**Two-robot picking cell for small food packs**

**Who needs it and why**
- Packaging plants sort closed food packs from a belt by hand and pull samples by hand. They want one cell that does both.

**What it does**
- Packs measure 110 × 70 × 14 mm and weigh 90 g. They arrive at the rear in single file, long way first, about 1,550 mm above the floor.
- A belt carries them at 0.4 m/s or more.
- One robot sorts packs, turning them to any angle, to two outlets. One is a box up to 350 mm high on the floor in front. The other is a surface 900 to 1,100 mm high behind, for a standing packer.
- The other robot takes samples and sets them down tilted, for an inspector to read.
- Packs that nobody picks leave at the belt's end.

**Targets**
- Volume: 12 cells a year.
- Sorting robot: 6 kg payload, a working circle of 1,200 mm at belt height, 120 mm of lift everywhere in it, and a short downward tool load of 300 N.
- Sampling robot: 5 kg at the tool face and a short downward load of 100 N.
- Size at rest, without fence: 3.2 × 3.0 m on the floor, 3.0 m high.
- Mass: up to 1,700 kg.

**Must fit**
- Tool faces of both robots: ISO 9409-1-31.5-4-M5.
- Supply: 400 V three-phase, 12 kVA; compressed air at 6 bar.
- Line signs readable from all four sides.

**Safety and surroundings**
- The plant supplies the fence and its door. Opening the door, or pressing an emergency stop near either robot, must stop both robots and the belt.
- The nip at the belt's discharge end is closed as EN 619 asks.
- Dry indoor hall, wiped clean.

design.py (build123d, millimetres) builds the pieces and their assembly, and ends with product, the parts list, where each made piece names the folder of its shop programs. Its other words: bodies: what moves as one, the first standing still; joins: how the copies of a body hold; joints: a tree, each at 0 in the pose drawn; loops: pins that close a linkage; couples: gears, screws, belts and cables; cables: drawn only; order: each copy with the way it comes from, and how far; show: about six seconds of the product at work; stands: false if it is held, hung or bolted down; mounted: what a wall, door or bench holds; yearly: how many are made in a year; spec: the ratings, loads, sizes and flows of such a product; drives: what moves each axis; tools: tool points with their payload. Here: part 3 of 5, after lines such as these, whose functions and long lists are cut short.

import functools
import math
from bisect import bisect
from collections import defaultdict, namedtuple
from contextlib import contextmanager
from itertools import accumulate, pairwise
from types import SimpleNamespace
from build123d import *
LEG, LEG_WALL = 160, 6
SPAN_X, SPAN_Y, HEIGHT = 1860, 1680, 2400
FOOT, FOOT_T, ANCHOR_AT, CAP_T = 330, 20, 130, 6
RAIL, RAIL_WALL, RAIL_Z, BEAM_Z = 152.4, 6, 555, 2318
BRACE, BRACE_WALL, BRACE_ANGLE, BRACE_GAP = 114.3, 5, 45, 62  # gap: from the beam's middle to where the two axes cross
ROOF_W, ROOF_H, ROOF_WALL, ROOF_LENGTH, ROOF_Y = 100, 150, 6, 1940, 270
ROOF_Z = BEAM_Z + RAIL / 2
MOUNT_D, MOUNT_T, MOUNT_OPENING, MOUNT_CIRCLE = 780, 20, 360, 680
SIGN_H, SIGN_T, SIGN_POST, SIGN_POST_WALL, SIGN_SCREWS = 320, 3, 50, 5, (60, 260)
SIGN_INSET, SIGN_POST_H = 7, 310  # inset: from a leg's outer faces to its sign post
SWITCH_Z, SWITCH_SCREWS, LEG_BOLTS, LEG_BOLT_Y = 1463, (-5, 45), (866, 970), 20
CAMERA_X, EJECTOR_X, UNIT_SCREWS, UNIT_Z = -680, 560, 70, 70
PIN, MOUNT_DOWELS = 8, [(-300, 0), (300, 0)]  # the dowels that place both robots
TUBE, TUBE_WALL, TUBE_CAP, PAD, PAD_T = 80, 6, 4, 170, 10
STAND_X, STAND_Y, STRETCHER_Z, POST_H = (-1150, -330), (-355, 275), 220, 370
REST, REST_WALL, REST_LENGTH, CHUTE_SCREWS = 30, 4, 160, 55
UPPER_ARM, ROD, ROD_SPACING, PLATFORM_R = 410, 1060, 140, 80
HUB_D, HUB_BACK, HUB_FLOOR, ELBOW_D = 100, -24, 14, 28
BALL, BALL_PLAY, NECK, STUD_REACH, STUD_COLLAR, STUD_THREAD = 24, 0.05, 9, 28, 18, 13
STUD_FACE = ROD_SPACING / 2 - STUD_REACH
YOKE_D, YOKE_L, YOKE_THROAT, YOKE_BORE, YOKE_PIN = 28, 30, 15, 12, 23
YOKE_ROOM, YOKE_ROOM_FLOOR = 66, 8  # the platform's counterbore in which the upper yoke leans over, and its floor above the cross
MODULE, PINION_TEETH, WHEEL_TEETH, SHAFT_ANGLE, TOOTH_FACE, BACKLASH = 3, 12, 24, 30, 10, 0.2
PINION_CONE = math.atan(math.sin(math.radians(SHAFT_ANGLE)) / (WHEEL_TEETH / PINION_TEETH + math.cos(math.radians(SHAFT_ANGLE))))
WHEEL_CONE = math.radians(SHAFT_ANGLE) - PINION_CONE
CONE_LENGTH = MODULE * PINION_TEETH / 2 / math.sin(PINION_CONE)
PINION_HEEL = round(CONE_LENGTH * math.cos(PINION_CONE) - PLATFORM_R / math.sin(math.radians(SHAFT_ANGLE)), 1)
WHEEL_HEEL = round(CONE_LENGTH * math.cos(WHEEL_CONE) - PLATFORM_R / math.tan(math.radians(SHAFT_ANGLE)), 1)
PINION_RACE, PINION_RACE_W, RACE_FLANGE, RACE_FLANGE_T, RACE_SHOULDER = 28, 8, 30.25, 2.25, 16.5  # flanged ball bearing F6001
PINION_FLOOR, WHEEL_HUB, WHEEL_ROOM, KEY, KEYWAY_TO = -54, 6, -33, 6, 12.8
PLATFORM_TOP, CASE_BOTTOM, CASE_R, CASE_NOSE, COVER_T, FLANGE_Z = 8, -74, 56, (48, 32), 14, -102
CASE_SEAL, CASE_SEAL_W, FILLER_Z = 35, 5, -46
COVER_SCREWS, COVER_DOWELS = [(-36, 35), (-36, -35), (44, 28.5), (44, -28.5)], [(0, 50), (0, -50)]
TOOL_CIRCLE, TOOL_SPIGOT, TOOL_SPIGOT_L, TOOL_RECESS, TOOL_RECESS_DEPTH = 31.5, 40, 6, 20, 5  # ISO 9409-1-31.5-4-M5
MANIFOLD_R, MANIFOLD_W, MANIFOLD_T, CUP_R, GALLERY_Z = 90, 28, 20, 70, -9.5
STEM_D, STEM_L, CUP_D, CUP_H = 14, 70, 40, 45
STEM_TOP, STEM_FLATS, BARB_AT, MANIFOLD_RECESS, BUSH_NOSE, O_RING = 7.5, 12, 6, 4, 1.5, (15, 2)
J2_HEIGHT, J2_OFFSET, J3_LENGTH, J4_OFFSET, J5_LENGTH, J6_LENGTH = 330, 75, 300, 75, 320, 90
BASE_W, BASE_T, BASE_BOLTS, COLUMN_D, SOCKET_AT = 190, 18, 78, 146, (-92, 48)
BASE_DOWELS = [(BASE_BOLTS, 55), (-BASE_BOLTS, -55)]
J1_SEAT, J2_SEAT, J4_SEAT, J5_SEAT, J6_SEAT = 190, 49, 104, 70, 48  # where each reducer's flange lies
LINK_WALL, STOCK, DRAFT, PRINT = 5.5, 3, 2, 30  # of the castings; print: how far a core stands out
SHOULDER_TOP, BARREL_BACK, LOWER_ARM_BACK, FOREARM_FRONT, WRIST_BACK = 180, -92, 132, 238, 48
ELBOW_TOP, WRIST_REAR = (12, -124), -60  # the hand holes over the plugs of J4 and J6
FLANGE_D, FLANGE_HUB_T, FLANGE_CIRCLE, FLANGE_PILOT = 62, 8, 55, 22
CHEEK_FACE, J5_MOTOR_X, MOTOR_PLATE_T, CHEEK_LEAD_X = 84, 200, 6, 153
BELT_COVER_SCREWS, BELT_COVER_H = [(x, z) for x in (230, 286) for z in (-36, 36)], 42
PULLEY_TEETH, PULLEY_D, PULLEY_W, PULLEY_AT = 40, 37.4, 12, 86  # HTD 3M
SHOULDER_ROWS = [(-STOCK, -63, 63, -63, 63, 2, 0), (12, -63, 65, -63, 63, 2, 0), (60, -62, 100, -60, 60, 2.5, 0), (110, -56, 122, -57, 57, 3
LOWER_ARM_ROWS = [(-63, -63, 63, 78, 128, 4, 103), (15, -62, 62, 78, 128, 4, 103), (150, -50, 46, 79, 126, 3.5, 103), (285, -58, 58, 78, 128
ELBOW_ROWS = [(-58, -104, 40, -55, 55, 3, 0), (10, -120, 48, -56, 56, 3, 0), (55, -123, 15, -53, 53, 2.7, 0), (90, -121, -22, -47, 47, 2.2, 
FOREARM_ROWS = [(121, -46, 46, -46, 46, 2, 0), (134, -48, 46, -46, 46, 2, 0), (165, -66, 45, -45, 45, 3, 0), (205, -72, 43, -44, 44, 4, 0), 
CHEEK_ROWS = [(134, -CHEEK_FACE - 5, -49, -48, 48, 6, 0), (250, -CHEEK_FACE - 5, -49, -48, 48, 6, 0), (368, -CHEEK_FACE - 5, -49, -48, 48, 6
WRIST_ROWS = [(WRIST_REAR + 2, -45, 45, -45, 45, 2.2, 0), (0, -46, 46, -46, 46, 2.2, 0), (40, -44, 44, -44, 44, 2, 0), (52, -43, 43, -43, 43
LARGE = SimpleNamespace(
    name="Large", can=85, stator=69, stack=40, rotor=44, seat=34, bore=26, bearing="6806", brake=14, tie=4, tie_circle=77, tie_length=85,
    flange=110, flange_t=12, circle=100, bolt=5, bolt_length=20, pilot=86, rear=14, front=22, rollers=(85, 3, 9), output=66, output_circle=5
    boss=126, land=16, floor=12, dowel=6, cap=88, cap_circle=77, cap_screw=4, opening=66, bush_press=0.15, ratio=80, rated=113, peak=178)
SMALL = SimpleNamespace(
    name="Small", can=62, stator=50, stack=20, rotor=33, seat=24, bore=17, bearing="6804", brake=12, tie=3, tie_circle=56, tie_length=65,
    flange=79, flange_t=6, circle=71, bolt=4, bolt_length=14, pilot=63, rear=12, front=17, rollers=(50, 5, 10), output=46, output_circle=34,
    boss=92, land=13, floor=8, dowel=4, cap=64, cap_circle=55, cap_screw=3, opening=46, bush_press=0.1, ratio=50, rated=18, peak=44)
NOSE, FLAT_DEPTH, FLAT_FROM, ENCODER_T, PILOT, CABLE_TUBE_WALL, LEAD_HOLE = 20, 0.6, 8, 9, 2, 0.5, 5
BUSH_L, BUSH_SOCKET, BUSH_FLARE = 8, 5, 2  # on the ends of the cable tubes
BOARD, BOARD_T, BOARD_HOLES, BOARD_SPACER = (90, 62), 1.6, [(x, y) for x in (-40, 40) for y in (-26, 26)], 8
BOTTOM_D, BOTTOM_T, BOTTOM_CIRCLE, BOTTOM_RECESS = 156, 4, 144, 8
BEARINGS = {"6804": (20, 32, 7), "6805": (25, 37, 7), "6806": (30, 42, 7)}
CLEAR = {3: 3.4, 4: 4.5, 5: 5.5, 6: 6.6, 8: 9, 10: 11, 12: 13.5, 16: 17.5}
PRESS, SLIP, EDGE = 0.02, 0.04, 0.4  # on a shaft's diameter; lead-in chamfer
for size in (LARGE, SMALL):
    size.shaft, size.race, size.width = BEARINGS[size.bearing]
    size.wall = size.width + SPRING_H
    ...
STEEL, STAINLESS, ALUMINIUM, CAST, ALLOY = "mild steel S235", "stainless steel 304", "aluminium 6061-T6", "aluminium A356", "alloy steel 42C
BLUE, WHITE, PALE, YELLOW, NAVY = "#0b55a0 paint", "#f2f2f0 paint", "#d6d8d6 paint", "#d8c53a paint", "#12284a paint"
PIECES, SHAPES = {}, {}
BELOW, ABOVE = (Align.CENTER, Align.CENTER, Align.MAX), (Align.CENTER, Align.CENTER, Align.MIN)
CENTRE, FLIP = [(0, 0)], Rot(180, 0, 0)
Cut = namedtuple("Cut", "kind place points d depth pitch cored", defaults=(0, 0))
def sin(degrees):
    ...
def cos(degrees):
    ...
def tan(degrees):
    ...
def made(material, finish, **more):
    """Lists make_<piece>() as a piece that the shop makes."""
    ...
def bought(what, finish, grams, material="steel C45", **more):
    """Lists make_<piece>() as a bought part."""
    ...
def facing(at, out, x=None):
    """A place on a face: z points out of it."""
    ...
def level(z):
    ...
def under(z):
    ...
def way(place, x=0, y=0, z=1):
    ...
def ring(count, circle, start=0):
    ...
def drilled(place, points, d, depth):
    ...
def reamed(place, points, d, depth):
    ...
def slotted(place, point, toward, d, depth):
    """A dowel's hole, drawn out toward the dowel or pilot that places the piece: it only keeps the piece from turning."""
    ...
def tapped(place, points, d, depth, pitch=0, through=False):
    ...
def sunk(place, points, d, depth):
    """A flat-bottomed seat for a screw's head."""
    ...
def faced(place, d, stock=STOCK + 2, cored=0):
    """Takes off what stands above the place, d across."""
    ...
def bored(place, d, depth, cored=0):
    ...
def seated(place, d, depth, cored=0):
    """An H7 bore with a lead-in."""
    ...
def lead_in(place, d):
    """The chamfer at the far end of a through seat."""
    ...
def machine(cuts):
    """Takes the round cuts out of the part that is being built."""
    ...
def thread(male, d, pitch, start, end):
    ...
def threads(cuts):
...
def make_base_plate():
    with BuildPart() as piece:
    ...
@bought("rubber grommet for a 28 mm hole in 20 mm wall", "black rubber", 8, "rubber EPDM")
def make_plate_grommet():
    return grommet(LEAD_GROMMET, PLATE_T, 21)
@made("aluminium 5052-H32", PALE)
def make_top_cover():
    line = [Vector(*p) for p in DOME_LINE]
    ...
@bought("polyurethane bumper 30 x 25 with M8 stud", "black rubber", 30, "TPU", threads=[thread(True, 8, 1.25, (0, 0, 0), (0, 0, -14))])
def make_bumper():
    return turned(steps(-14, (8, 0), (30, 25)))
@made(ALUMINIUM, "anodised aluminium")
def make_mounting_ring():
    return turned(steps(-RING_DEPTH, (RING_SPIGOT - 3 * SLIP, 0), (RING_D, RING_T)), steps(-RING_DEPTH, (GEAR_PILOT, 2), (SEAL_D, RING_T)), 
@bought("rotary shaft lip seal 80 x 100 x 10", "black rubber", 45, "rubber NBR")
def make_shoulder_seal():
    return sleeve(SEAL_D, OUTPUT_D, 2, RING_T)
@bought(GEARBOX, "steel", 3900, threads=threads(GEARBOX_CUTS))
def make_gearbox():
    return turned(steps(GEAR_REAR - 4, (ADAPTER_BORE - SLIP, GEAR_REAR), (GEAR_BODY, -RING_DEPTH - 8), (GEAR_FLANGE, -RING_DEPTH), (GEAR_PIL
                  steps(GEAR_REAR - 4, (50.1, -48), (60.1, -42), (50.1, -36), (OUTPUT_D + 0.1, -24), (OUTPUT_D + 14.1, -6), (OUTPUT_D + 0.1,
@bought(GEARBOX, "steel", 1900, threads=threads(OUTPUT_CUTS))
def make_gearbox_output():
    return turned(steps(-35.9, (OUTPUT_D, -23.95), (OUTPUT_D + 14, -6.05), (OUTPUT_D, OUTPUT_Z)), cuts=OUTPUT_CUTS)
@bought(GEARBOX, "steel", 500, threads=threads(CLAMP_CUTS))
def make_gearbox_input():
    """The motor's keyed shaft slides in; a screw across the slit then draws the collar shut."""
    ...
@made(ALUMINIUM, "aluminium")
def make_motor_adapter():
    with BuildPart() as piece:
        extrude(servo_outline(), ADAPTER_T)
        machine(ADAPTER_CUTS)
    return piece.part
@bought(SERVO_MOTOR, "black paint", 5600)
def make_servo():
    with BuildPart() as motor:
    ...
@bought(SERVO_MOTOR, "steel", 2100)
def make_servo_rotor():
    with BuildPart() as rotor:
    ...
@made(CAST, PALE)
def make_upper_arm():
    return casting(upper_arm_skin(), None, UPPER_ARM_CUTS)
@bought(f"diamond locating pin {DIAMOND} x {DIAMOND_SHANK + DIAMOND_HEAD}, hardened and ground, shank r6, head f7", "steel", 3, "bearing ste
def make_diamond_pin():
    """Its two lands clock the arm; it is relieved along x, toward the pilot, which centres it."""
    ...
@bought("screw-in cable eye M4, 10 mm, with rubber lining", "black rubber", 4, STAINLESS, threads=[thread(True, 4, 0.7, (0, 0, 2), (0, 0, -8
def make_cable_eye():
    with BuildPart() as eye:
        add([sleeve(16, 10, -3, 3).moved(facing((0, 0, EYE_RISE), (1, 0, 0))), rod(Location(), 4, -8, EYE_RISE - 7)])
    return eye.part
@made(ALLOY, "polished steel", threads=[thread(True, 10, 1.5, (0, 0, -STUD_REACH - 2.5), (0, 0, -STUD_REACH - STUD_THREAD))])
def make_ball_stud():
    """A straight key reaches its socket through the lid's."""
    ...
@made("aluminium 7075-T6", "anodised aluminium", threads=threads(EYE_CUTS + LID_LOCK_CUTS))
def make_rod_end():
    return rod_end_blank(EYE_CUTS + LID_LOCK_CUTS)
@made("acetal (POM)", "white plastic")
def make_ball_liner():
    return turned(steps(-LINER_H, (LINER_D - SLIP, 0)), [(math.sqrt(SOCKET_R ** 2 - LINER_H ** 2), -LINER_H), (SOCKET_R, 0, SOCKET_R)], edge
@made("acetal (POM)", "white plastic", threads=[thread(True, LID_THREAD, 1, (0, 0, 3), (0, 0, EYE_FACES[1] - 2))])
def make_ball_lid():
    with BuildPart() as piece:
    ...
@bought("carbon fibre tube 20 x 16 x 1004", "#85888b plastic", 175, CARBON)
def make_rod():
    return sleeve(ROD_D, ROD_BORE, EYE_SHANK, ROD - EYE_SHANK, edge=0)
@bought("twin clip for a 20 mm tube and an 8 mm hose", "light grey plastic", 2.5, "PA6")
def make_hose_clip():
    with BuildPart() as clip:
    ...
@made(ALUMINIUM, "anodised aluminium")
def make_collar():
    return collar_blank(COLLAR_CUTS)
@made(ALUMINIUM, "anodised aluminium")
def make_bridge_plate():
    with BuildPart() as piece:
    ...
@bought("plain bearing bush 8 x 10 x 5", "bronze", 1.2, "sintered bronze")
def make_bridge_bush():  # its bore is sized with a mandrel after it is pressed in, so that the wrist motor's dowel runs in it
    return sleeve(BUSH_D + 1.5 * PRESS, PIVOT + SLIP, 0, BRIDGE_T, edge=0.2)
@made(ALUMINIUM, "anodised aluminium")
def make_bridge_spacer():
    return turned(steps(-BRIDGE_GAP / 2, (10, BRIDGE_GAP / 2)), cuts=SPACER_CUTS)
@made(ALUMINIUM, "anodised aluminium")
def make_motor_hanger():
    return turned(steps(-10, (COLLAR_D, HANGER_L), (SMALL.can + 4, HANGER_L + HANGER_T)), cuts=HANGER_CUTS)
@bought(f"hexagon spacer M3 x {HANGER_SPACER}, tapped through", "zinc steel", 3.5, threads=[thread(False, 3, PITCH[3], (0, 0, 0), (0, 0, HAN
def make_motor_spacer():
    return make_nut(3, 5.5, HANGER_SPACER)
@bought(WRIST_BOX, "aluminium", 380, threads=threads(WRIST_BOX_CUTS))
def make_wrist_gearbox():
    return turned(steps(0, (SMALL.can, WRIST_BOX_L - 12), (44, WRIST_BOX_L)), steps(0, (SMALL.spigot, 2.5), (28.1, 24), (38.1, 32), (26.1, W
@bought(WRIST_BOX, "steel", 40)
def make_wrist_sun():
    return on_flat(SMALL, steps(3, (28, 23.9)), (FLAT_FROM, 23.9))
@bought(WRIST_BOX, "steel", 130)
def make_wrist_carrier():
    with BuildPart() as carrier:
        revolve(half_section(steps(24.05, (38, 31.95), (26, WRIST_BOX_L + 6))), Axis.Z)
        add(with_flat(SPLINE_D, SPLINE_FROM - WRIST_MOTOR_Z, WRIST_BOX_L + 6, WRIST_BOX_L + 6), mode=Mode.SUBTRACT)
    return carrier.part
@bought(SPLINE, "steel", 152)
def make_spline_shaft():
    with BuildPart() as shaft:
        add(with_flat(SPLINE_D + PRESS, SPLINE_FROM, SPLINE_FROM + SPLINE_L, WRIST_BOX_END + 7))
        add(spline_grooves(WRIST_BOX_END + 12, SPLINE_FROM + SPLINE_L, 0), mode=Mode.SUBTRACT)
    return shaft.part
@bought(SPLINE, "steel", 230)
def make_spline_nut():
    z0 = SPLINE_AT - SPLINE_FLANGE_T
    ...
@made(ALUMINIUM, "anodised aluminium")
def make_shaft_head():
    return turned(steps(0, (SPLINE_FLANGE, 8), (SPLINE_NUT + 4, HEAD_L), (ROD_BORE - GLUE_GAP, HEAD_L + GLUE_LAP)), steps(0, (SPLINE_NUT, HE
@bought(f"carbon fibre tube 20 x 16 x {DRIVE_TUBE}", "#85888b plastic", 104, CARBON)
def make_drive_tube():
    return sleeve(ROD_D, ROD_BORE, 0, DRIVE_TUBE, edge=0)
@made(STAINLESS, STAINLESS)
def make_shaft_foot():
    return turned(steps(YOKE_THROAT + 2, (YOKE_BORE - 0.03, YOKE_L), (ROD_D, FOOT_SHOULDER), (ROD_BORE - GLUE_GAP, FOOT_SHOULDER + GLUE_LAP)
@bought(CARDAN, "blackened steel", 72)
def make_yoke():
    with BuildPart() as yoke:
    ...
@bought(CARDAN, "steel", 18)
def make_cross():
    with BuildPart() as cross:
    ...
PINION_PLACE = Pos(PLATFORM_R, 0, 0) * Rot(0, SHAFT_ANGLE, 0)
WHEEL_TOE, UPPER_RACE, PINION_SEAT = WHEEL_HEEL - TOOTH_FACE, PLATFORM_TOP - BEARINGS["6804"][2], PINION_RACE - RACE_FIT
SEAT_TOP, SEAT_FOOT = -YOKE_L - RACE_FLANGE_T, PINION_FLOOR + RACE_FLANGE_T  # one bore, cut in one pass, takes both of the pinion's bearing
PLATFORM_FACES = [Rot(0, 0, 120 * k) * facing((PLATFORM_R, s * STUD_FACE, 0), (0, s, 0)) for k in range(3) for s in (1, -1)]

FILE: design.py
PLATFORM_CUTS = [faced(level(PLATFORM_TOP), 62), seated(level(PLATFORM_TOP), BEARINGS["6804"][1] - PRESS, BEARINGS["6804"][2]), bored(level(UPPER_RACE), 29, UPPER_RACE - WHEEL_ROOM + 1),
                 faced(under(CASE_BOTTOM), 180), bored(Pos(-3.5, 0) * under(CASE_BOTTOM), 87, WHEEL_ROOM - CASE_BOTTOM),  # off centre, so that the wheel slips in beside the pinion
                 tapped(under(CASE_BOTTOM), COVER_SCREWS, 4, 12), reamed(under(CASE_BOTTOM), COVER_DOWELS, 4 - PRESS, 8),
                 bored(PINION_PLACE * level(30), YOKE_ROOM, 30 - YOKE_ROOM_FLOOR),
                 bored(PINION_PLACE * level(YOKE_ROOM_FLOOR), 58, YOKE_ROOM_FLOOR - SEAT_TOP), seated(PINION_PLACE * level(SEAT_TOP), PINION_SEAT, SEAT_TOP - SEAT_FOOT),
                 bored(PINION_PLACE * under(-100), 46, 100 + SEAT_FOOT), lead_in(PINION_PLACE * under(SEAT_FOOT), PINION_SEAT),
                 *(cut for face in PLATFORM_FACES for cut in (faced(face, ELBOW_D + 8), tapped(face, CENTRE, 10, STUD_THREAD + 8)))]


FILLER = facing((-CASE_R - 2, 0, FILLER_Z), (-1, 0, 0))
FILLER_CUTS = [tapped(FILLER, CENTRE, 6, 11, through=True)]  # the case takes 40 g of food-grade gear grease here; the cover lies on flange sealant


def case_outline(more=0):
    lean = math.degrees(math.asin((CASE_R - CASE_NOSE[1]) / CASE_NOSE[0]))
    big, small = (Vector(x + (r + more) * sin(lean), (r + more) * cos(lean)) for x, r in ((0, CASE_R), CASE_NOSE))
    with BuildSketch() as outline:
        with BuildLine():
            ThreePointArc(big, (-CASE_R - more, 0), (big.X, -big.Y))
            ThreePointArc(small, (sum(CASE_NOSE) + more, 0), (small.X, -small.Y))
            Line(big, small)
            Line((big.X, -big.Y), (small.X, -small.Y))
        make_face()
    return outline.sketch


@functools.cache
def platform_skin():
    depth = STOCK - CASE_BOTTOM
    with BuildPart() as piece:
        with BuildSketch() as star:
            with PolarLocations(PLATFORM_R / 2, 3):
                Rectangle(PLATFORM_R + 4, 2 * STUD_FACE - 3)
        for side in (1, -1):
            extrude(star.sketch, 7, dir=(0, 0, side), taper=4)
        extrude(case_outline(depth * tan(DRAFT)), depth, dir=(0, 0, -1), taper=DRAFT)
        extrude(case_outline(depth * tan(DRAFT)), 6, dir=(0, 0, 1), taper=20)
        add([drafted(50, 0, PLATFORM_TOP + STOCK), *(rod(face, ELBOW_D, -2 * STUD_FACE - STOCK, STOCK) for face in PLATFORM_FACES[::2])])
        add(drafted(76, -depth, WHEEL_ROOM - STOCK, (-3.5, 0)), mode=Mode.SUBTRACT)
    return piece.part


@made(CAST, PALE)
def make_platform():
    return casting(platform_skin(), None, PLATFORM_CUTS + FILLER_CUTS)


COVER_CUTS = [seated(under(0), BEARINGS["6805"][1] - PRESS, BEARINGS["6805"][2]), bored(under(BEARINGS["6805"][2]), 32, COVER_T - BEARINGS["6805"][2]), seated(level(COVER_T), CASE_SEAL, CASE_SEAL_W),
              sunk(under(0), COVER_SCREWS, 8, 4), drilled(under(4), COVER_SCREWS, CLEAR[4], COVER_T - 4),
              reamed(under(0), COVER_DOWELS[:1], 4, COVER_T), slotted(under(0), COVER_DOWELS[1], COVER_DOWELS[0], 4, COVER_T + 0.5)]


@made(ALUMINIUM, "anodised aluminium")
def make_gear_cover():
    with BuildPart() as piece:
        extrude(case_outline(), COVER_T, dir=(0, 0, 1))
        machine(COVER_CUTS)
    return piece.part


@bought(f"rotary shaft lip seal 25 x {CASE_SEAL} x {CASE_SEAL_W}", "black rubber", 5, "rubber NBR")
def make_case_seal():
    return sleeve(CASE_SEAL, 25, COVER_T - CASE_SEAL_W, COVER_T)


def bevel_outline(teeth, cone, start):
    """Stub involute teeth at the heel, in a plane square to the axis; the first tooth stands at the angle start."""
    pitch_r = MODULE * teeth / 2 / math.cos(cone)
    base_r = pitch_r * cos(20)

    def point(height, side, turn):
        pressure = math.acos(min(base_r / (pitch_r + height), 1))
        half = ((math.pi * MODULE - BACKLASH) / 4 / pitch_r + tan(20) - math.radians(20) - math.tan(pressure) + pressure) / math.cos(cone)
        r = CONE_LENGTH * math.cos(cone) * math.tan(cone + math.atan(height / CONE_LENGTH))
        return r * math.cos(turn + side * half), r * math.sin(turn + side * half)

    root, foot, tip = -MODULE, max(base_r - pitch_r, 0.6 - MODULE), 0.8 * MODULE
    with BuildSketch() as outline:
        with BuildLine():
            for k in range(teeth):
                turn, pitch = math.radians(start) + 2 * math.pi * k / teeth, 2 * math.pi / teeth
                for side in (-1, 1):
                    Line(point(root, side, turn), point(foot, side, turn))
                    ThreePointArc(*(point(h, side, turn) for h in (foot, 0.6 * foot + 0.4 * tip, tip)))
                Line(point(tip, -1, turn), point(tip, 1, turn))
                Line(point(root, 1, turn), point(root, -1, turn + pitch))
        make_face()
    return outline.sketch


def bevel_teeth(teeth, cone, start, heel):
    """They run from the heel toward the apex, which lies below."""
    wire = bevel_outline(teeth, cone, start).face().outer_wire()
    toe = wire.scale(1 - TOOTH_FACE / (CONE_LENGTH * math.cos(cone)), (0, 0, 0))
    return Solid.make_loft([wire.moved(level(heel)), toe.moved(level(heel - TOOTH_FACE))], True)


def tip_cone(cone, heel):
    """The blank's outline over the teeth."""
    apex, slope = CONE_LENGTH * math.cos(cone), math.tan(cone + math.atan(0.8 * MODULE / CONE_LENGTH))
    return [((apex - TOOTH_FACE) * slope, heel - TOOTH_FACE), (apex * slope, heel)]


PINION_BEARING = "flanged ball bearing F6001 2RS C3, 12 x 28 x 8"


@bought(PINION_BEARING, "steel", 7)
def make_pinion_inner_ring():
    return sleeve(17, YOKE_BORE, 0, PINION_RACE_W, edge=0.3)


@bought(PINION_BEARING, "steel", 17)
def make_pinion_outer_ring():
    return turned(steps(0, (RACE_FLANGE, RACE_FLANGE_T), (PINION_RACE, PINION_RACE_W)), steps(0, (17.6, PINION_RACE_W)), edge=0.3)


PINION_CUTS = [reamed(facing((YOKE_BORE / 2, 0, -YOKE_PIN), (1, 0, 0)), CENTRE, 4 - PRESS, YOKE_BORE)]
PINION_SHANK = steps(PINION_HEEL, (RACE_SHOULDER, PINION_FLOOR), (YOKE_BORE + PRESS / 2, -YOKE_THROAT - 2))
WHEEL_BOSS, WHEEL_BORE, WHEEL_LEAD, GEAR_HRC = steps(0, (36, WHEEL_HUB)), 20.04, 1, 52  # the teeth of both gears are induction hardened


@made(ALLOY, "steel")
def make_bevel_pinion():
    with BuildPart() as piece:
        revolve(half_section(PINION_SHANK, edge=0), Axis.Z)
        chamfer(piece.edges().sort_by(Axis.Z)[-1], EDGE)
        add(bevel_teeth(PINION_TEETH, PINION_CONE, 0, PINION_HEEL))
        machine(PINION_CUTS)
    return piece.part


@made(ALLOY, "steel")
def make_bevel_wheel():
    with BuildPart() as piece:
        add(bevel_teeth(WHEEL_TEETH, WHEEL_CONE, 180 / WHEEL_TEETH, 0))
        Cylinder(WHEEL_BOSS[0][0], WHEEL_HUB, align=ABOVE)
        with BuildSketch():
            Circle(WHEEL_BORE / 2)
            with Locations((KEYWAY_TO / 2, 0)):
                Rectangle(KEYWAY_TO, KEY)
        extrude(amount=TOOTH_FACE + WHEEL_HUB, both=True, mode=Mode.SUBTRACT)
        with Locations(level(-TOOTH_FACE)):  # lead-in for the tool shaft
            Cone(WHEEL_BORE / 2 + WHEEL_LEAD, WHEEL_BORE / 2 - WHEEL_LEAD, 2 * WHEEL_LEAD, align=ABOVE, mode=Mode.SUBTRACT)
    return piece.part


TOOL_SCREWS, TOOL_DOWEL, SHAFT_TOP, KEY_L = ring(4, TOOL_CIRCLE, 45), ring(1, TOOL_CIRCLE), PLATFORM_TOP + 9, 14
KEY_PLACE = facing((10, 0, WHEEL_TOE + 1.5 + KEY_L / 2), (1, 0, 0), (0, 0, 1))
TOOL_SHAFT_CUTS = [tapped(under(FLANGE_Z), TOOL_SCREWS, 5, 7.5), reamed(under(FLANGE_Z), TOOL_DOWEL, 5, 6), tapped(level(SHAFT_TOP), CENTRE, 10, 10, 1),
                   Cut("slot", KEY_PLACE, [(s * (KEY_L - KEY) / 2, 0) for s in (-1, 1)], KEY, 3.5)]


@made(ALLOY, "blackened steel", threads=[thread(True, 20, 1, (0, 0, PLATFORM_TOP), (0, 0, SHAFT_TOP))])
def make_tool_shaft():
    cover = CASE_BOTTOM - COVER_T
    return turned(steps(FLANGE_Z, (TOOL_SPIGOT - PRESS, cover - 2), (28.6, cover), (25 + PRESS / 2, WHEEL_TOE), (20 + PRESS / 2, PLATFORM_TOP - 2), (18.4, PLATFORM_TOP), (20, SHAFT_TOP)),
                  steps(FLANGE_Z, (TOOL_RECESS, FLANGE_Z + TOOL_RECESS_DEPTH), (9, SHAFT_TOP)), TOOL_SHAFT_CUTS)


@bought("parallel key DIN 6885 A 6 x 6 x 14", "steel", 3.6)
def make_key():
    with BuildPart() as key:
        with BuildSketch(Plane.XY.offset(-3.5)):
            SlotOverall(KEY_L, KEY)
        extrude(amount=KEY)
    return key.part


@made("steel C45", "blackened steel")
def make_wheel_sleeve():
    return sleeve(23.8, 20.1, WHEEL_HEEL + WHEEL_HUB, UPPER_RACE, edge=0.2)


@bought("bearing lock nut KM4, M20 x 1", "steel", 19, threads=[thread(False, 20, 1, (0, 0, 0), (0, 0, 6))])
def make_lock_nut():
    with BuildPart() as lock:
        revolve(half_section([(11.8, 0), (16, 1.5), (16, 6)], steps(0, (20, 6)), 0), Axis.Z)
        with PolarLocations(16, 4):
            Box(4, 4, 6, align=ABOVE, mode=Mode.SUBTRACT)
    return lock.part


UNION = "rotary union M10 x 1 with ball bearing, for 8 mm hose"


@bought(UNION, "nickel brass", 22, "brass CW617N", threads=[thread(True, 10, 1, (0, 0, 0), (0, 0, -8))])
def make_union_spindle():
    return turned(steps(-8, (10, 0), (17, 6), (10, 12), (14, 18), (10, 22)), steps(-8, (6, 22)))


@bought(UNION, "nickel brass", 35, "brass CW617N")
def make_union_body():
    return turned(steps(6.5, (20, 28), (14, 42)), steps(6.5, (10.1, 11.95), (14.1, 18.05), (10.1, 23), (8.2, 42)))


# ---- Vacuum tool
CUPS = ring(4, 2 * CUP_R)
GALLERIES = [Rot(0, 0, 90 * k) * facing((MANIFOLD_R, 0, GALLERY_Z), (1, 0, 0)) for k in range(4)]
GALLERY_CUTS = [cut for end in GALLERIES for cut in (drilled(end, CENTRE, 8.5, MANIFOLD_R), tapped(end, CENTRE, 10, 10))]
MANIFOLD_CUTS = [seated(level(0), TOOL_RECESS, MANIFOLD_RECESS), drilled(level(-MANIFOLD_RECESS), CENTRE, 9, -GALLERY_Z - MANIFOLD_RECESS),
                 reamed(level(0), TOOL_DOWEL, 5, 3), drilled(level(0), TOOL_SCREWS, CLEAR[5], MANIFOLD_T),
                 tapped(under(-MANIFOLD_T), CUPS, 10, 9, 1), *GALLERY_CUTS]


def manifold_outline():
    with BuildSketch() as outline:
        Rectangle(2 * MANIFOLD_R, MANIFOLD_W)
        Rectangle(MANIFOLD_W, 2 * MANIFOLD_R)
        fillet(outline.vertices().sort_by_distance((0, 0, 0))[:4], 22)
        fillet(outline.vertices().sort_by_distance((0, 0, 0))[-8:], 4)
    return outline.sketch


@made(ALUMINIUM, "anodised aluminium")
def make_manifold():
    with BuildPart() as piece:
        extrude(manifold_outline(), MANIFOLD_T, dir=(0, 0, -1))
        machine(MANIFOLD_CUTS)
    return piece.part


@made("acetal (POM)", "white plastic")
def make_pilot_bush():
    """Each nose carries an O-ring, squeezed by a quarter against the floor of its recess."""
    return turned(steps(0.1 - MANIFOLD_RECESS, (O_RING[0], BUSH_NOSE - MANIFOLD_RECESS), (TOOL_RECESS - SLIP, TOOL_RECESS_DEPTH - BUSH_NOSE), (O_RING[0], TOOL_RECESS_DEPTH - 0.1)),
                  steps(0.1 - MANIFOLD_RECESS, (9, TOOL_RECESS_DEPTH - 0.1)), edge=0.3)


STEM_CUTS = [tapped(level(STEM_TOP), CENTRE, 6, 6), *(faced(facing((s * STEM_FLATS / 2, 0, -12), (s, 0, 0)), 16, 1.5) for s in (1, -1))]  # the flats take a spanner


@made("aluminium 7075-T6", "anodised aluminium", threads=[thread(True, 10, 1, (0, 0, 2), (0, 0, STEM_TOP)), *threads(STEM_CUTS)])
def make_stem():
    barb = -STEM_L - BARB_AT
    return turned([(4.5, barb - 4), (6, barb), *steps(barb, (9, -STEM_L), (STEM_D, 0), (8.4, 2), (10, STEM_TOP))], steps(barb - 4, (5, STEM_TOP)), STEM_CUTS)


@bought("flow restrictor M6 x 4, orifice 1.2", "brass", 0.8, "brass C360", threads=[thread(True, 6, 1, (0, 0, 0), (0, 0, -4))])
def make_restrictor():
    """An open cup draws only 12 litres a minute, so one cup can lift a pack alone."""
    return turned(steps(-4, (6, 0)), steps(-4, (1.2, -2), (3, 0)))


@bought("bellows suction cup 40 mm", "black rubber", 14, "silicone")
def make_cup():
    folds = [(CUP_D / 2 - 6 * (k % 2), 5.5 * k - CUP_H) for k in range(6)]
    return turned([*folds, (9, -12), (9, 0)], [*((r - 2.5, z) for r, z in folds), *steps(-12, (12.4, -BARB_AT), (8.8, 0))], edge=0)


# ======== Six-axis arm ========
# Each seat is a reducer's place in the casting's own coordinates: z runs from its flange toward its output.
J2_AT = (J2_HEIGHT - J1_SEAT - LARGE.face, J2_OFFSET)
BASE_SEAT = level(J1_SEAT)
SHOULDER_OUTPUT, SHOULDER_SEAT = facing((-LARGE.face, 0, 0), (1, 0, 0), (0, 1, 0)), Pos(*J2_AT, J2_SEAT)
LOWER_ARM_OUTPUTS = [Pos(x, 0, J2_SEAT) for x in (0, J3_LENGTH)]
ELBOW_SEATS = [level(J2_SEAT), facing((J4_SEAT, -J4_OFFSET, 0), (1, 0, 0), (0, 1, 0))]

FOREARM_OUTPUT, FOREARM_SEAT = facing((J4_SEAT, 0, 0), (1, 0, 0), (0, 1, 0)), facing((J5_LENGTH, -J5_SEAT, 0), (0, 1, 0), (1, 0, 0))
WRIST_OUTPUT, WRIST_SEAT = level(-J5_SEAT), facing((J6_SEAT, 0, 0), (1, 0, 0), (0, 1, 0))
SHOULDER_CAPS = [facing((SHOULDER_TOP, 0, 0), (1, 0, 0), (0, 1, 0)), Pos(*J2_AT) * under(BARREL_BACK)]
LOWER_ARM_CAPS = [Pos(x, 0, LOWER_ARM_BACK) for x in (0, J3_LENGTH)]
ELBOW_CAP, FOREARM_CAP, WRIST_CAP = under(BARREL_BACK), facing((FOREARM_FRONT, 0, 0), (1, 0, 0), (0, 1, 0)), level(WRIST_BACK)
ELBOW_HAND_HOLE, WRIST_HAND_HOLE = facing((*ELBOW_TOP, 0), (0, -1, 0), (-1, 0, 0)), facing((WRIST_REAR, 0, 0), (-1, 0, 0), (0, 0, 1))
CHEEK = facing((0, -CHEEK_FACE, 0), (0, -1, 0), (1, 0, 0))
J5_MOTOR = CHEEK * Pos(J5_MOTOR_X, 0, -MOTOR_PLATE_T)
SOCKET_FACE = facing((SOCKET_AT[0], 0, SOCKET_AT[1]), (-1, 0, 0))
BOTTOM_SCREWS, MOTOR_PLATE_SCREWS = ring(4, BOTTOM_CIRCLE, 45), ring(4, SMALL.circle, 45)


def cap_screws(size):
    return ring(3, size.cap_circle, 0)


def seat_cuts(size, place, cored=True):
    return [faced(place * level(size.rim), size.boss + 14), bored(place * level(size.rim), size.flange + 2, size.rim, (size.pilot - 8) * cored),
            seated(place, size.pilot, size.land + 2, (size.pilot - 8) * cored), tapped(place, flange_bolts(size), size.bolt, size.bolt_length - size.flange_t + 1)]


def output_cuts(size, place):
    """The face, pilot, screw holes, dowel slot and cable way by which a link sits on a reducer's output."""
    floor = place * under(size.top)
    return [faced(place * under(size.face), size.boss + 14), seated(place * under(size.face), size.output, PILOT),
            drilled(floor, output_bolts(size), CLEAR[size.output_bolt], size.floor + 2), bored(floor, size.bush + 1, size.floor + 3),
            *(slotted(floor, (x, -y), (0, 0), size.dowel, 7) for x, y in output_dowel(size)),
            sunk(place * level(size.top + size.floor + 7), output_bolts(size), 13 if size is LARGE else 10, 7)]


def cap_cuts(size, place, depth=16):
    return [faced(place, size.cap + 14), bored(place, size.opening, depth, size.opening - 8), tapped(place, cap_screws(size), size.cap_screw, 8)]


def core(room, pads, prints):
    with BuildPart() as sand:
        add(room)
        add(pads, mode=Mode.SUBTRACT)
        add(prints)
    return sand.part


def seat_pad(size, place):
    return rod(place, size.boss + 20, -size.land, size.rim + STOCK + 1)


def core_print(place, d, z0, z1):
    """The core's way out through a wall: straight from z0 to z1, then tapered for the mould."""
    return turned([(d / 2, z0), (d / 2, z1), (d / 2 - PRINT * tan(3), z1 + PRINT)], edge=0).moved(place)


def seat_print(size, place):
    return core_print(place, size.pilot - 6, -size.land - 6, size.rim + STOCK)


def floor_pad(size, place):
    return rod(place, size.output + 6, size.face - STOCK - 1, size.top + size.floor + 2)


def cap_pad(size, place):
    return rod(place, size.cap + 2, -11, STOCK + 1)


def cap_print(size, place, depth=24):
    return core_print(place, size.opening - 6, -depth, STOCK)


def barrel(at):
    """The round housing of J2 or J3, with the boss for its cap."""
    front, foot = J2_SEAT + LARGE.rim + STOCK, LARGE.boss / 2 + 2.5
    with BuildPart() as piece:
        with BuildSketch(Plane.XZ) as outline:
            with BuildLine():
                Polyline((0, front), (LARGE.boss / 2, front), (foot, 0), (foot - 2.5, BARREL_BACK + 6), (LARGE.cap / 2 + 2, BARREL_BACK + 4), (LARGE.cap / 2 + 1, BARREL_BACK - STOCK), (0, BARREL_BACK - STOCK), close=True)
            make_face()
            fillet(outline.vertices().sort_by_distance((foot, BARREL_BACK, 0))[0], 14)
        revolve(axis=Axis.Z)
    return piece.part.moved(Pos(*at))


def barrel_room(at):
    with BuildPart() as room:
        with Locations((*at, BARREL_BACK + 11)):
            Cylinder(LARGE.boss / 2 - 4.5, J2_SEAT - LARGE.land - BARREL_BACK - 7, align=ABOVE)
        fillet(room.edges().sort_by(Axis.Z)[0], 10)
    return room.part


BASE_HOLE, BASE_SLOT = ((x, -y) for x, y in BASE_DOWELS)  # seen from below
ARM_BASE_CUTS = [faced(under(0), 1.5 * BASE_W), bored(under(0), BOTTOM_D + 2, BOTTOM_RECESS, 116), tapped(under(BOTTOM_RECESS), BOTTOM_SCREWS, 4, 8), drilled(under(0), BASE_SCREWS, CLEAR[10], BASE_T),
                 reamed(under(0), [BASE_HOLE], PIN, 10), slotted(under(0), BASE_SLOT, BASE_HOLE, PIN, 10), *seat_cuts(LARGE, BASE_SEAT), sunk(level(BASE_T + 1), BASE_SCREWS, 20, 2),
                 faced(SOCKET_FACE, 48, 8), bored(SOCKET_FACE, SOCKET_THREAD - 1.5, 34), tapped(SOCKET_FACE, CENTRE, SOCKET_THREAD, 13, 1.5)]


@functools.cache
def arm_base_skin():
    top = J1_SEAT + LARGE.rim + STOCK
    with BuildPart() as piece:
        with BuildSketch(Plane.XY.offset(-STOCK)):
            RectangleRounded(BASE_W, BASE_W, 16)
        extrude(amount=BASE_T + STOCK, taper=DRAFT)
        with BuildSketch(Plane.XZ) as column:
            with BuildLine():
                Polyline((0, BASE_T - 1), (COLUMN_D / 2 + 14, BASE_T - 1), (COLUMN_D / 2, BASE_T + 8), (LARGE.boss / 2 + 2, 150), (LARGE.boss / 2, top), (0, top), close=True)
            make_face()
            fillet(column.vertices().sort_by_distance((COLUMN_D / 2, BASE_T + 8, 0))[0], 12)
        revolve(axis=Axis.Z)
        with BuildSketch(Plane.XY.offset(BASE_T - 1)):  # the boss of the receptacle
            with Locations((SOCKET_AT[0] + 18.5, 0)):
                RectangleRounded(41, 60, 6)
        extrude(amount=SOCKET_AT[1] + 28 - BASE_T, taper=1.5)
    return piece.part


@functools.cache
def arm_base_core():
    land, top = J1_SEAT - LARGE.land, J1_SEAT + LARGE.rim + STOCK
    return turned([(60, -STOCK - PRINT), (62, -STOCK), (62, 22), (COLUMN_D / 2 - 6, 34), (LARGE.boss / 2 - 3.5, 150), (LARGE.boss / 2 - 5, land - 6),
                   *steps(land, (LARGE.pilot - 6, top)), (LARGE.pilot / 2 - 5, top + PRINT)], edge=0)


@made(CAST, NAVY)
def make_arm_base():
    return casting(arm_base_skin(), arm_base_core(), ARM_BASE_CUTS)


BOTTOM_CUTS = [tapped(level(BOTTOM_T), BOARD_HOLES, 3, BOTTOM_T, through=True)]


@made(ALUMINIUM, "aluminium")
def make_bottom_plate():
    return turned(steps(0, (BOTTOM_D, BOTTOM_T)), cuts=[drilled(level(BOTTOM_T), BOTTOM_SCREWS, 5, BOTTOM_T), *BOTTOM_CUTS], edge=0)


SHOULDER_CUTS = [*output_cuts(LARGE, SHOULDER_OUTPUT), *seat_cuts(LARGE, SHOULDER_SEAT), *cap_cuts(LARGE, SHOULDER_CAPS[0], 32), *cap_cuts(LARGE, SHOULDER_CAPS[1])]


@functools.cache
def shoulder_skin():
    return body(SHOULDER_ROWS, end=(40, "dome")).fuse(barrel(J2_AT), rod(SHOULDER_CAPS[0], LARGE.cap + 2, -60, STOCK))


@functools.cache
def shoulder_core():
    room = body([(LINK_WALL + 3, *SHOULDER_ROWS[0][1:]), (24, -63, 71, -62, 62, 2.1, 0), *SHOULDER_ROWS[2:]], LINK_WALL, end=(40, "dome")).fuse(barrel_room(J2_AT))
    return core(room, [floor_pad(LARGE, SHOULDER_OUTPUT), rod(SHOULDER_SEAT, LARGE.boss - 8, -LARGE.land, 30)],
                [seat_print(LARGE, SHOULDER_SEAT), cap_print(LARGE, SHOULDER_CAPS[0], 70), cap_print(LARGE, SHOULDER_CAPS[1])])


@made(CAST, YELLOW)
def make_shoulder():
    return casting(shoulder_skin(), shoulder_core(), SHOULDER_CUTS)


LOWER_ARM_CUTS = [cut for output, cap in zip(LOWER_ARM_OUTPUTS, LOWER_ARM_CAPS) for cut in (*output_cuts(LARGE, output), *cap_cuts(LARGE, cap))]
LOWER_ARM_ENDS = dict(start=(63, "z"), end=(59, "z"))


@functools.cache
def lower_arm_skin():
    mid = LOWER_ARM_ROWS[0][-1]
    return body(LOWER_ARM_ROWS, **LOWER_ARM_ENDS).fuse(*(drafted(d, mid, z, (x, 0)) for x in (0, J3_LENGTH) for d, z in ((108, J2_SEAT + LARGE.face - STOCK), (LARGE.cap + 2, LOWER_ARM_BACK + STOCK))))


@functools.cache
def lower_arm_core():
    return core(body(LOWER_ARM_ROWS, LINK_WALL, **LOWER_ARM_ENDS), [floor_pad(LARGE, output) for output in LOWER_ARM_OUTPUTS], [cap_print(LARGE, cap) for cap in LOWER_ARM_CAPS])


@made(CAST, YELLOW)
def make_lower_arm():
    return casting(lower_arm_skin(), lower_arm_core(), LOWER_ARM_CUTS)


ELBOW_CUTS = [*seat_cuts(LARGE, ELBOW_SEATS[0]), *seat_cuts(SMALL, ELBOW_SEATS[1]), *cap_cuts(LARGE, ELBOW_CAP), *cap_cuts(SMALL, ELBOW_HAND_HOLE)]


@functools.cache
def elbow_skin():
    return body(ELBOW_ROWS, start=(50, "dome")).fuse(barrel((0, 0)), rod(ELBOW_SEATS[1], SMALL.boss, -22, SMALL.rim + STOCK), rod(ELBOW_HAND_HOLE, SMALL.cap + 2, -30, STOCK))


@functools.cache
def elbow_core():
    return core(body(ELBOW_ROWS, LINK_WALL, start=(50, "dome")).fuse(barrel_room((0, 0))), [rod(ELBOW_SEATS[0], LARGE.boss - 8, -LARGE.land, 30), seat_pad(SMALL, ELBOW_SEATS[1]), cap_pad(SMALL, ELBOW_HAND_HOLE)],
                [seat_print(LARGE, ELBOW_SEATS[0]), seat_print(SMALL, ELBOW_SEATS[1]), cap_print(LARGE, ELBOW_CAP), cap_print(SMALL, ELBOW_HAND_HOLE, 42)])


@made(CAST, YELLOW)
def make_elbow():
    return casting(elbow_skin(), elbow_core(), ELBOW_CUTS)


FOREARM_CUTS = [*output_cuts(SMALL, FOREARM_OUTPUT), *seat_cuts(SMALL, FOREARM_SEAT, False), *cap_cuts(SMALL, FOREARM_CAP)[1:], faced(FOREARM_CAP, SMALL.cap + 8),
                faced(CHEEK * Pos(250, 0), 280, 7), bored(CHEEK * Pos(J5_MOTOR_X, 0), SMALL.flange + 2, MOTOR_PLATE_T, 54), bored(J5_MOTOR, SMALL.pilot + 1, 8 - SMALL.encoder_z, 54),
                tapped(J5_MOTOR, MOTOR_PLATE_SCREWS, 4, 9), tapped(CHEEK, BELT_COVER_SCREWS, 4, 9), drilled(CHEEK, [(CHEEK_LEAD_X, 0)], 16, 42)]


@functools.cache
def forearm_skin():
    return body(FOREARM_ROWS, end=(14, "flat")).fuse(body(CHEEK_ROWS, start=(48, "y"), end=(48, "y")), rod(FOREARM_CAP, SMALL.cap + 2, -12, STOCK))


@functools.cache
def forearm_core():
    room = body([(130, *FOREARM_ROWS[0][1:]), (142, -52, 46, -46, 46, 2.2, 0), *FOREARM_ROWS[2:]], LINK_WALL, end=(14, "flat"))
    return core(room, [floor_pad(SMALL, FOREARM_OUTPUT), cap_pad(SMALL, FOREARM_CAP)], [cap_print(SMALL, FOREARM_CAP), core_print(J5_MOTOR, SMALL.pilot - 5, -30, 11)])


@made(CAST, YELLOW)
def make_forearm():
    return casting(forearm_skin(), forearm_core(), FOREARM_CUTS)


WRIST_CUTS = [*output_cuts(SMALL, WRIST_OUTPUT), *seat_cuts(SMALL, WRIST_SEAT), *cap_cuts(SMALL, WRIST_CAP), *cap_cuts(SMALL, WRIST_HAND_HOLE)]


@functools.cache
def wrist_skin():
    boss = turned([(SMALL.boss / 2 - 4, -26), *steps(-12, (SMALL.boss + 1, SMALL.rim + STOCK))], edge=0)
    return body(WRIST_ROWS, start=(22, "flat")).fuse(boss.moved(WRIST_SEAT), drafted(60, 0, SMALL.face - J5_SEAT - STOCK), drafted(SMALL.cap + 2, 0, WRIST_BACK + STOCK), rod(WRIST_HAND_HOLE, SMALL.cap + 2, -14, STOCK))


@functools.cache
def wrist_core():
    return core(body(WRIST_ROWS, LINK_WALL, start=(22, "flat")), [floor_pad(SMALL, WRIST_OUTPUT), seat_pad(SMALL, WRIST_SEAT), cap_pad(SMALL, WRIST_CAP), cap_pad(SMALL, WRIST_HAND_HOLE)],
                [seat_print(SMALL, WRIST_SEAT), cap_print(SMALL, WRIST_CAP), cap_print(SMALL, WRIST_HAND_HOLE)])


@made(CAST, YELLOW)
def make_wrist():
    return casting(wrist_skin(), wrist_core(), WRIST_CUTS)


CAP_SEAT = 3


def cap(size, crown):
    inner = size.opening / 2
    return turned([*steps(-2, (size.opening - 0.8, 0), (size.cap, CAP_SEAT)), (inner, CAP_SEAT), (0, CAP_SEAT + crown, (inner ** 2 + crown ** 2) / 2 / crown)],
                  [(inner - 3, -2), (inner - 3, 1), (0, crown + 0.5, ((inner - 3) ** 2 + (crown - 0.5) ** 2) / 2 / (crown - 0.5))],
                  [drilled(level(CAP_SEAT), cap_screws(size), CLEAR[size.cap_screw] + 0.3, CAP_SEAT)], 0.6)


@made("PA12", YELLOW)
def make_large_cap():
    return cap(LARGE, 8)


@made("PA12", YELLOW)
def make_small_cap():
    return cap(SMALL, 3)


@made("PA12", YELLOW)
def make_belt_cover():
    first, wall = CHEEK_LEAD_X + 29, 2.5
    with BuildPart() as piece:
        for inset, mode in ((0, Mode.ADD), (wall, Mode.SUBTRACT)):
            with BuildPart(mode=mode) as shell:
                with BuildSketch():
                    SlotCenterPoint(((first + J5_LENGTH) / 2, 0), (J5_LENGTH, 0), 2 * (44 - inset))
                extrude(amount=BELT_COVER_H - inset)
                fillet(shell.edges().group_by(Axis.Z)[-1], 16 - inset)
        with Locations(*BELT_COVER_SCREWS):
            Cylinder(7, BELT_COVER_H - 5, align=ABOVE)
        machine([sunk(level(BELT_COVER_H), BELT_COVER_SCREWS, 9, BELT_COVER_H - 4), drilled(level(4), BELT_COVER_SCREWS, 4.8, 4)])
    return piece.part


MOTOR_PLATE_CUTS = [tapped(level(MOTOR_PLATE_T), ties(SMALL), 3, MOTOR_PLATE_T, through=True), drilled(level(MOTOR_PLATE_T), MOTOR_PLATE_SCREWS, 5, MOTOR_PLATE_T)]  # play to tension the belt


@made(ALUMINIUM, "aluminium")
def make_motor_plate():
    return sleeve(SMALL.flange + 1, SMALL.spigot, 0, MOTOR_PLATE_T, MOTOR_PLATE_CUTS)


STUB_ENDS = (J5_SEAT - PULLEY_AT - PULLEY_W, NOSE - SMALL.rear)
STUB_CUTS = [flat(SMALL, sum(STUB_ENDS) / 2, STUB_ENDS[1] - STUB_ENDS[0] + 6)]


@made("steel C45", "steel")
def make_input_shaft():
    return sleeve(SMALL.shaft, SMALL.bore, *STUB_ENDS, STUB_CUTS)


WRIST_TUBE_ENDS = (STUB_ENDS[0] - 0.5 - BUSH_SOCKET, tube_ends(SMALL)[1])


@made(STAINLESS, STAINLESS)
def make_wrist_tube():
    return cable_tube(SMALL, WRIST_TUBE_ENDS)


@bought(f"timing pulley HTD 3M, {PULLEY_TEETH} teeth, 9 wide, one flange", "aluminium", 25, ALUMINIUM)
def make_pulley():
    with BuildPart() as wheel:
        add(on_flat(SMALL, steps(0, (PULLEY_D + 4, 1), (PULLEY_D, PULLEY_W))))
        with Locations(level(1)), PolarLocations(PULLEY_D / 2 - 0.3, PULLEY_TEETH):
            Cylinder(0.9, PULLEY_W - 1, align=ABOVE, mode=Mode.SUBTRACT)
    return wheel.part


@bought("timing belt HTD 3M-360, 9 wide", "black rubber", 8, "rubber CR")
def make_wrist_belt():
    return band(J5_LENGTH - J5_MOTOR_X, PULLEY_D, 1.3, 9)


FLANGE_T, HOLDER_T, HOLDER_SPIGOT, FITTING_L = J6_LENGTH - J6_SEAT - SMALL.top - FLANGE_HUB_T, 14, 4, 18
FLANGE_RIM, FLANGE_SCREWS, FLANGE_TURN = FLANGE_T - TOOL_SPIGOT_L, ring(6, FLANGE_CIRCLE, 15), -135  # the turn brings the flange's slot over the reducer's dowel
FLANGE_HUB_CUTS = [sunk(level(FLANGE_HUB_T), output_bolts(SMALL), 9.5, 5.5), drilled(level(FLANGE_HUB_T - 5.5), output_bolts(SMALL), CLEAR[5], FLANGE_HUB_T - 5.5),
                   slotted(level(FLANGE_HUB_T), *output_dowel(SMALL), (0, 0), SMALL.dowel, FLANGE_HUB_T + 0.5), tapped(level(FLANGE_HUB_T) * Rot(0, 0, FLANGE_TURN), FLANGE_SCREWS, 3, FLANGE_HUB_T + PILOT, through=True)]
FLANGE_CUTS = [sunk(level(FLANGE_RIM), FLANGE_SCREWS, 6, 2), drilled(level(FLANGE_RIM - 2), FLANGE_SCREWS, CLEAR[3], FLANGE_RIM - 2), slotted(under(0), *ring(1, SMALL.output_circle, 180), (0, 0), SMALL.dowel, 5),
               tapped(level(FLANGE_T), TOOL_SCREWS, 5, FLANGE_T, through=True), reamed(level(FLANGE_T), TOOL_DOWEL, 5, 6)]


@made("steel C45", "blackened steel")
def make_flange_hub():
    """It covers the reducer's output; one dowel runs from there through it into the tool flange."""
    return turned(steps(-PILOT, (FLANGE_D, FLANGE_HUB_T), (FLANGE_PILOT - SLIP, FLANGE_HUB_T + PILOT)), steps(-PILOT, (SMALL.output + SLIP, 0), (SMALL.bore, FLANGE_HUB_T + PILOT)), FLANGE_HUB_CUTS)


@made("steel C45", "blackened steel")
def make_tool_flange():
    """ISO 9409-1-31.5-4-M5: spigot 40 h8, recess 20 H7, pin hole 5 H7."""
    return turned(steps(0, (FLANGE_D, FLANGE_RIM), (TOOL_SPIGOT - PRESS, FLANGE_T)), steps(0, (FLANGE_PILOT, PILOT + 0.5), (12, FLANGE_T - TOOL_RECESS_DEPTH), (TOOL_RECESS, FLANGE_T)), FLANGE_CUTS)


HOLDER_CUTS = [drilled(under(0), TOOL_SCREWS, CLEAR[5], HOLDER_T), slotted(under(0), *TOOL_DOWEL, (0, 0), 5, 4),
               tapped(level(HOLDER_T), CENTRE, 10, 9, 1), tapped(under(-HOLDER_SPIGOT), CENTRE, 5, HOLDER_SPIGOT + 1, through=True)]


@made(ALUMINIUM, "anodised aluminium")
def make_cup_holder():
    return turned(steps(-HOLDER_SPIGOT, (TOOL_RECESS - SLIP, 0), (44, HOLDER_T)), steps(-HOLDER_SPIGOT, (4.2, 1), (9, HOLDER_T)), HOLDER_CUTS)


@bought("rotary push-in fitting M5 with gasket, for 4 mm hose", "nickel brass", 6, "brass CW617N", threads=[thread(True, 5, 0.8, (0, 0, 0), (0, 0, -4))])
def make_hose_fitting():  # its collet turns with the hose, but is drawn fast
    return turned(steps(-4, (5, 0), (9, FITTING_L)), steps(-4, (2.5, 5), (4.1, FITTING_L)))


# ======== Where each copy stands, what it moves with, and the order of assembly ========
PLACES, BODIES, ORDER = defaultdict(list), defaultdict(list, frame=[]), [[]]
JOINS, JOINTS, LOOPS, COUPLES, DRIVES, TOOLS, MOUNTED, MOTORS = [], [], [], [], [], [], [], {}
UP = Vector(0, 0, 1)
# Every thread on the two robots, ball studs and lock nut too, is set with thread locker; those in a vacuum passage with thread sealant


def copy_of(piece, place, on="frame"):
    PLACES[piece].append(place)
    BODIES[on].append(name := f"{piece}-{len(PLACES[piece])}")
    return name


def step(names, *moves):
    """The copies come in by these moves, listed from their place outward."""
    ORDER[-1].append({"put": names, **({"path": list(moves)} if len(moves) > 1 else {"from": moves[0].normalized(), "travel": round(moves[0].length)} if moves else {})})
    return names


def fit(piece, place, on="frame", *moves):
    return step([copy_of(piece, place, on)], *moves)[0]


def unit(parts, *moves):
    """The parts of one bought unit, each (piece, place, body), come in together."""
    return step([copy_of(*part) for part in parts], *moves)

def fasten(piece, face, points, on="frame", travel=0, *further):
    travel = travel or SHAPES[piece]().bounding_box().size.Z + 5
    return step([copy_of(piece, face * Pos(x, y), on) for x, y in points], way(face) * travel, *further)


@contextmanager
def group(name, *moves):
    ORDER.append([])
    yield
    built = ORDER.pop()
    ORDER[-1].append({"group": name, "steps": built})
    step(["@" + name], *moves)


def join(how, first, *others):
    JOINS.extend([first, other, how] for other in others)


def hinge(name, on, moves, place, **more):
    JOINTS.append({"name": name, "type": "hinge", "on": on, "moves": moves, "at": place.position, "axis": way(place), **more})


def fit_bearing(number, place, inner_on, outer_on, move):
    inner, outer = bearing(number)
    return unit([(inner, place, inner_on), (outer, place, outer_on)], move)


def seat_bearing(rings, shaft, housing):
    join("press", rings[0], shaft)
    join("press", rings[1], housing)


def copies(piece):
    return [SHAPES[piece]().moved(place) for place in PLACES[piece]]


FRAME_EARTH = Pos(SPAN_X / 2, SPAN_Y / 2, FOOT_T) * EARTH_FACE


def fit_earth(place):
    """On a spot that is masked from the paint."""
    fit("Earth lug", place, "frame", way(place) * 20)
    fit("Lock washer", place * level(LUG_T), "frame", way(place) * 20)
    fasten(screw(6, 10), place * level(LUG_T + LOCK_WASHER_T), CENTRE)


def build_frame():
    """MIG-welded, then painted."""
    legs = []
    for (x, y), kind in zip(CORNERS, ("Leg", "Front leg", "Leg", "Rear leg")):
        corner = Pos(x * SPAN_X / 2, y * SPAN_Y / 2)
        foot = fit("Foot", corner * Rot(0, 0, 90 - 90 * x), "frame", UP * 100)
        legs.append(fit(kind, corner * level(FOOT_T) * Rot(0, 0, 90 * (kind == "Leg" and x < 0)), "frame", UP * 100))
        lid = fit("Leg cap", corner * level(HEIGHT - CAP_T), "frame", UP * 100)
        inset = (LEG - SIGN_POST) / 2 - SIGN_INSET
        post = fit("Sign post", corner * Pos(x * inset, y * inset, HEIGHT) * Rot(0, 0, 90 * (CORNERS.index((x, y)) + 2)), "frame", UP * 100)
        join("weld", legs[-1], foot, lid)
        join("weld", lid, post)
        MOUNTED.append(foot)  # by its anchors, which are not drawn
    beams, rails, sides = [], [], []
    for k, kind in enumerate(("Long", "Short") * 2):
        clear, length, reach = (LONG_RAIL, LONG_BRACE, SPAN_Y / 2) if kind == "Long" else (SHORT_RAIL, SHORT_BRACE, SPAN_X / 2)
        side, ends = Rot(0, 0, 90 * k) * Pos(0, -reach), (legs[k], legs[(k + 1) % 4])
        for z, tubes in ((RAIL_Z, rails), (BEAM_Z, beams)):
            tubes.append(fit(f"{kind} rail", side * Pos(-clear / 2, 0, z) * Rot(0, 90, 0), "frame", way(side, 0, -300, 0)))
            join("weld", tubes[-1], *ends)
        for turn, leg in zip((180, 0), ends):
            place = side * Rot(0, 0, turn) * Pos(BRACE_GAP, 0, BEAM_Z) * Rot(0, BRACE_ANGLE, 0)
            join("weld", fit(f"{kind} brace", place, "frame", way(place, 0, 0, -150), way(side, 0, -300, 0)), beams[-1], leg)
        sides.append((kind, side * facing((0, SIGN_INSET - LEG / 2, HEIGHT + SIGN_H / 2), (0, -1, 0), (1, 0, 0))))
    roof = [fit("Roof beam", facing((-s * ROOF_LENGTH / 2, -s * ROOF_Y, ROOF_Z + ROOF_H / 2), (s, 0, 0), (0, s, 0)), "frame", UP * 400) for s in (1, -1)]
    for beam in roof:
        join("weld", beam, beams[1], beams[3])
    join("weld", fit("Mounting plate", level(ROOF_Z - MOUNT_T), "frame", UP * -200), *roof)
    join("weld", fit("Beam pad", Pos(0, -SPAN_Y / 2, ROOF_Z), "frame", UP * 100), beams[0])
    rest = CHUTE_PLACE * facing((REST_ALONG, -REST_LENGTH / 2, -REST / 2), (0, 1, 0), (0, 0, 1))
    join("weld", fit("Chute rest", rest, "frame", way(CHUTE_PLACE) * 100), rails[0])
    for place in PLACES["Foot"]:
        fasten(screw(16, 40, "Bolt"), place * level(40), FOOT_CUTS[0].points)  # levelling screw
    face = Pos(SPAN_X / 2, -SPAN_Y / 2, FOOT_T) * LEG_FACE
    fit("Guard switch", face * Pos(sum(SWITCH_SCREWS) / 2, SWITCH_Z) * Rot(0, 0, 180), "frame", way(face) * 50)
    fasten(screw(5, 12, "Button screw"), face * level(6), FRONT_LEG_CUTS[1].points)
    fasten(screw(10, 16, "Button screw"), face, FRONT_LEG_CUTS[2].points)  # they only blank the holes for a guard
    fit_earth(FRAME_EARTH)
    for piece, leg in zip(("Stop station", "Operator station"), PLACES["Leg"]):
        fit(piece, leg * STATION_FACE, "frame", way(leg * STATION_FACE) * 100)
        fasten(screw(5, 12), leg * STATION_FACE * level(6), STATION_HOLES)
    for cut in (FRONT_LEG_CUTS[0], FRONT_LEG_CUTS[3]):
        join("snap", legs[1], *fasten("Grommet", PLACES["Front leg"][0] * cut.place, cut.points))
    for piece, place in zip(("Camera", "Ejector"), ROOF_UNITS):
        fit(piece, place, "frame", way(place) * 100)
        fasten(screw(5, 12), place * level(6), [(-UNIT_SCREWS / 2, 0), (UNIT_SCREWS / 2, 0)])
    return sides


ROOF_UNITS = [facing((x, ROOF_W / 2 - ROOF_Y, ROOF_Z + UNIT_Z), (0, 1, 0), (1, 0, 0)) for x in (CAMERA_X, EJECTOR_X)]


def fit_signs(sides):
    for kind, face in sides:
        fit(f"{kind} sign", face, "frame", way(face) * 100)
        fasten(screw(5, 12, "Button screw"), face * level(SIGN_T), sign_holes(SPAN_X if kind == "Long" else SPAN_Y))


def trestle(x, leg_ys, leg, beam, y0, y1, z, stretcher=None):
    """Two legs on pads under a capped beam that runs along y, its top at z."""
    legs = []
    for y in leg_ys:
        MOUNTED.append(fit("Pad", Pos(x, y), "frame", UP * 100))
        legs.append(fit(leg, Pos(x, y, PAD_T) * Rot(0, 0, 180), "frame", UP * 20, Vector(0, 0, 150) + Vector(-300, 0, 0)))
        join("weld", legs[-1], MOUNTED[-1])
    top = fit(beam, facing((x, y0, z - TUBE / 2), (0, 1, 0), (0, 0, 1)), "frame", UP * 100)
    join("weld", top, *legs, *(fit("Tube cap", facing((x, y, z - TUBE / 2), (0, s, 0), (0, 0, 1)), "frame", Vector(0, 20 * s, 0)) for y, s in ((y0, -1), (y1, 1))))
    if stretcher:
        join("weld", fit(stretcher, facing((x, leg_ys[0] + TUBE / 2, STRETCHER_Z), (0, 1, 0), (0, 0, -1)), "frame", Vector(-100, 0, 0)), *legs)
    return legs, top
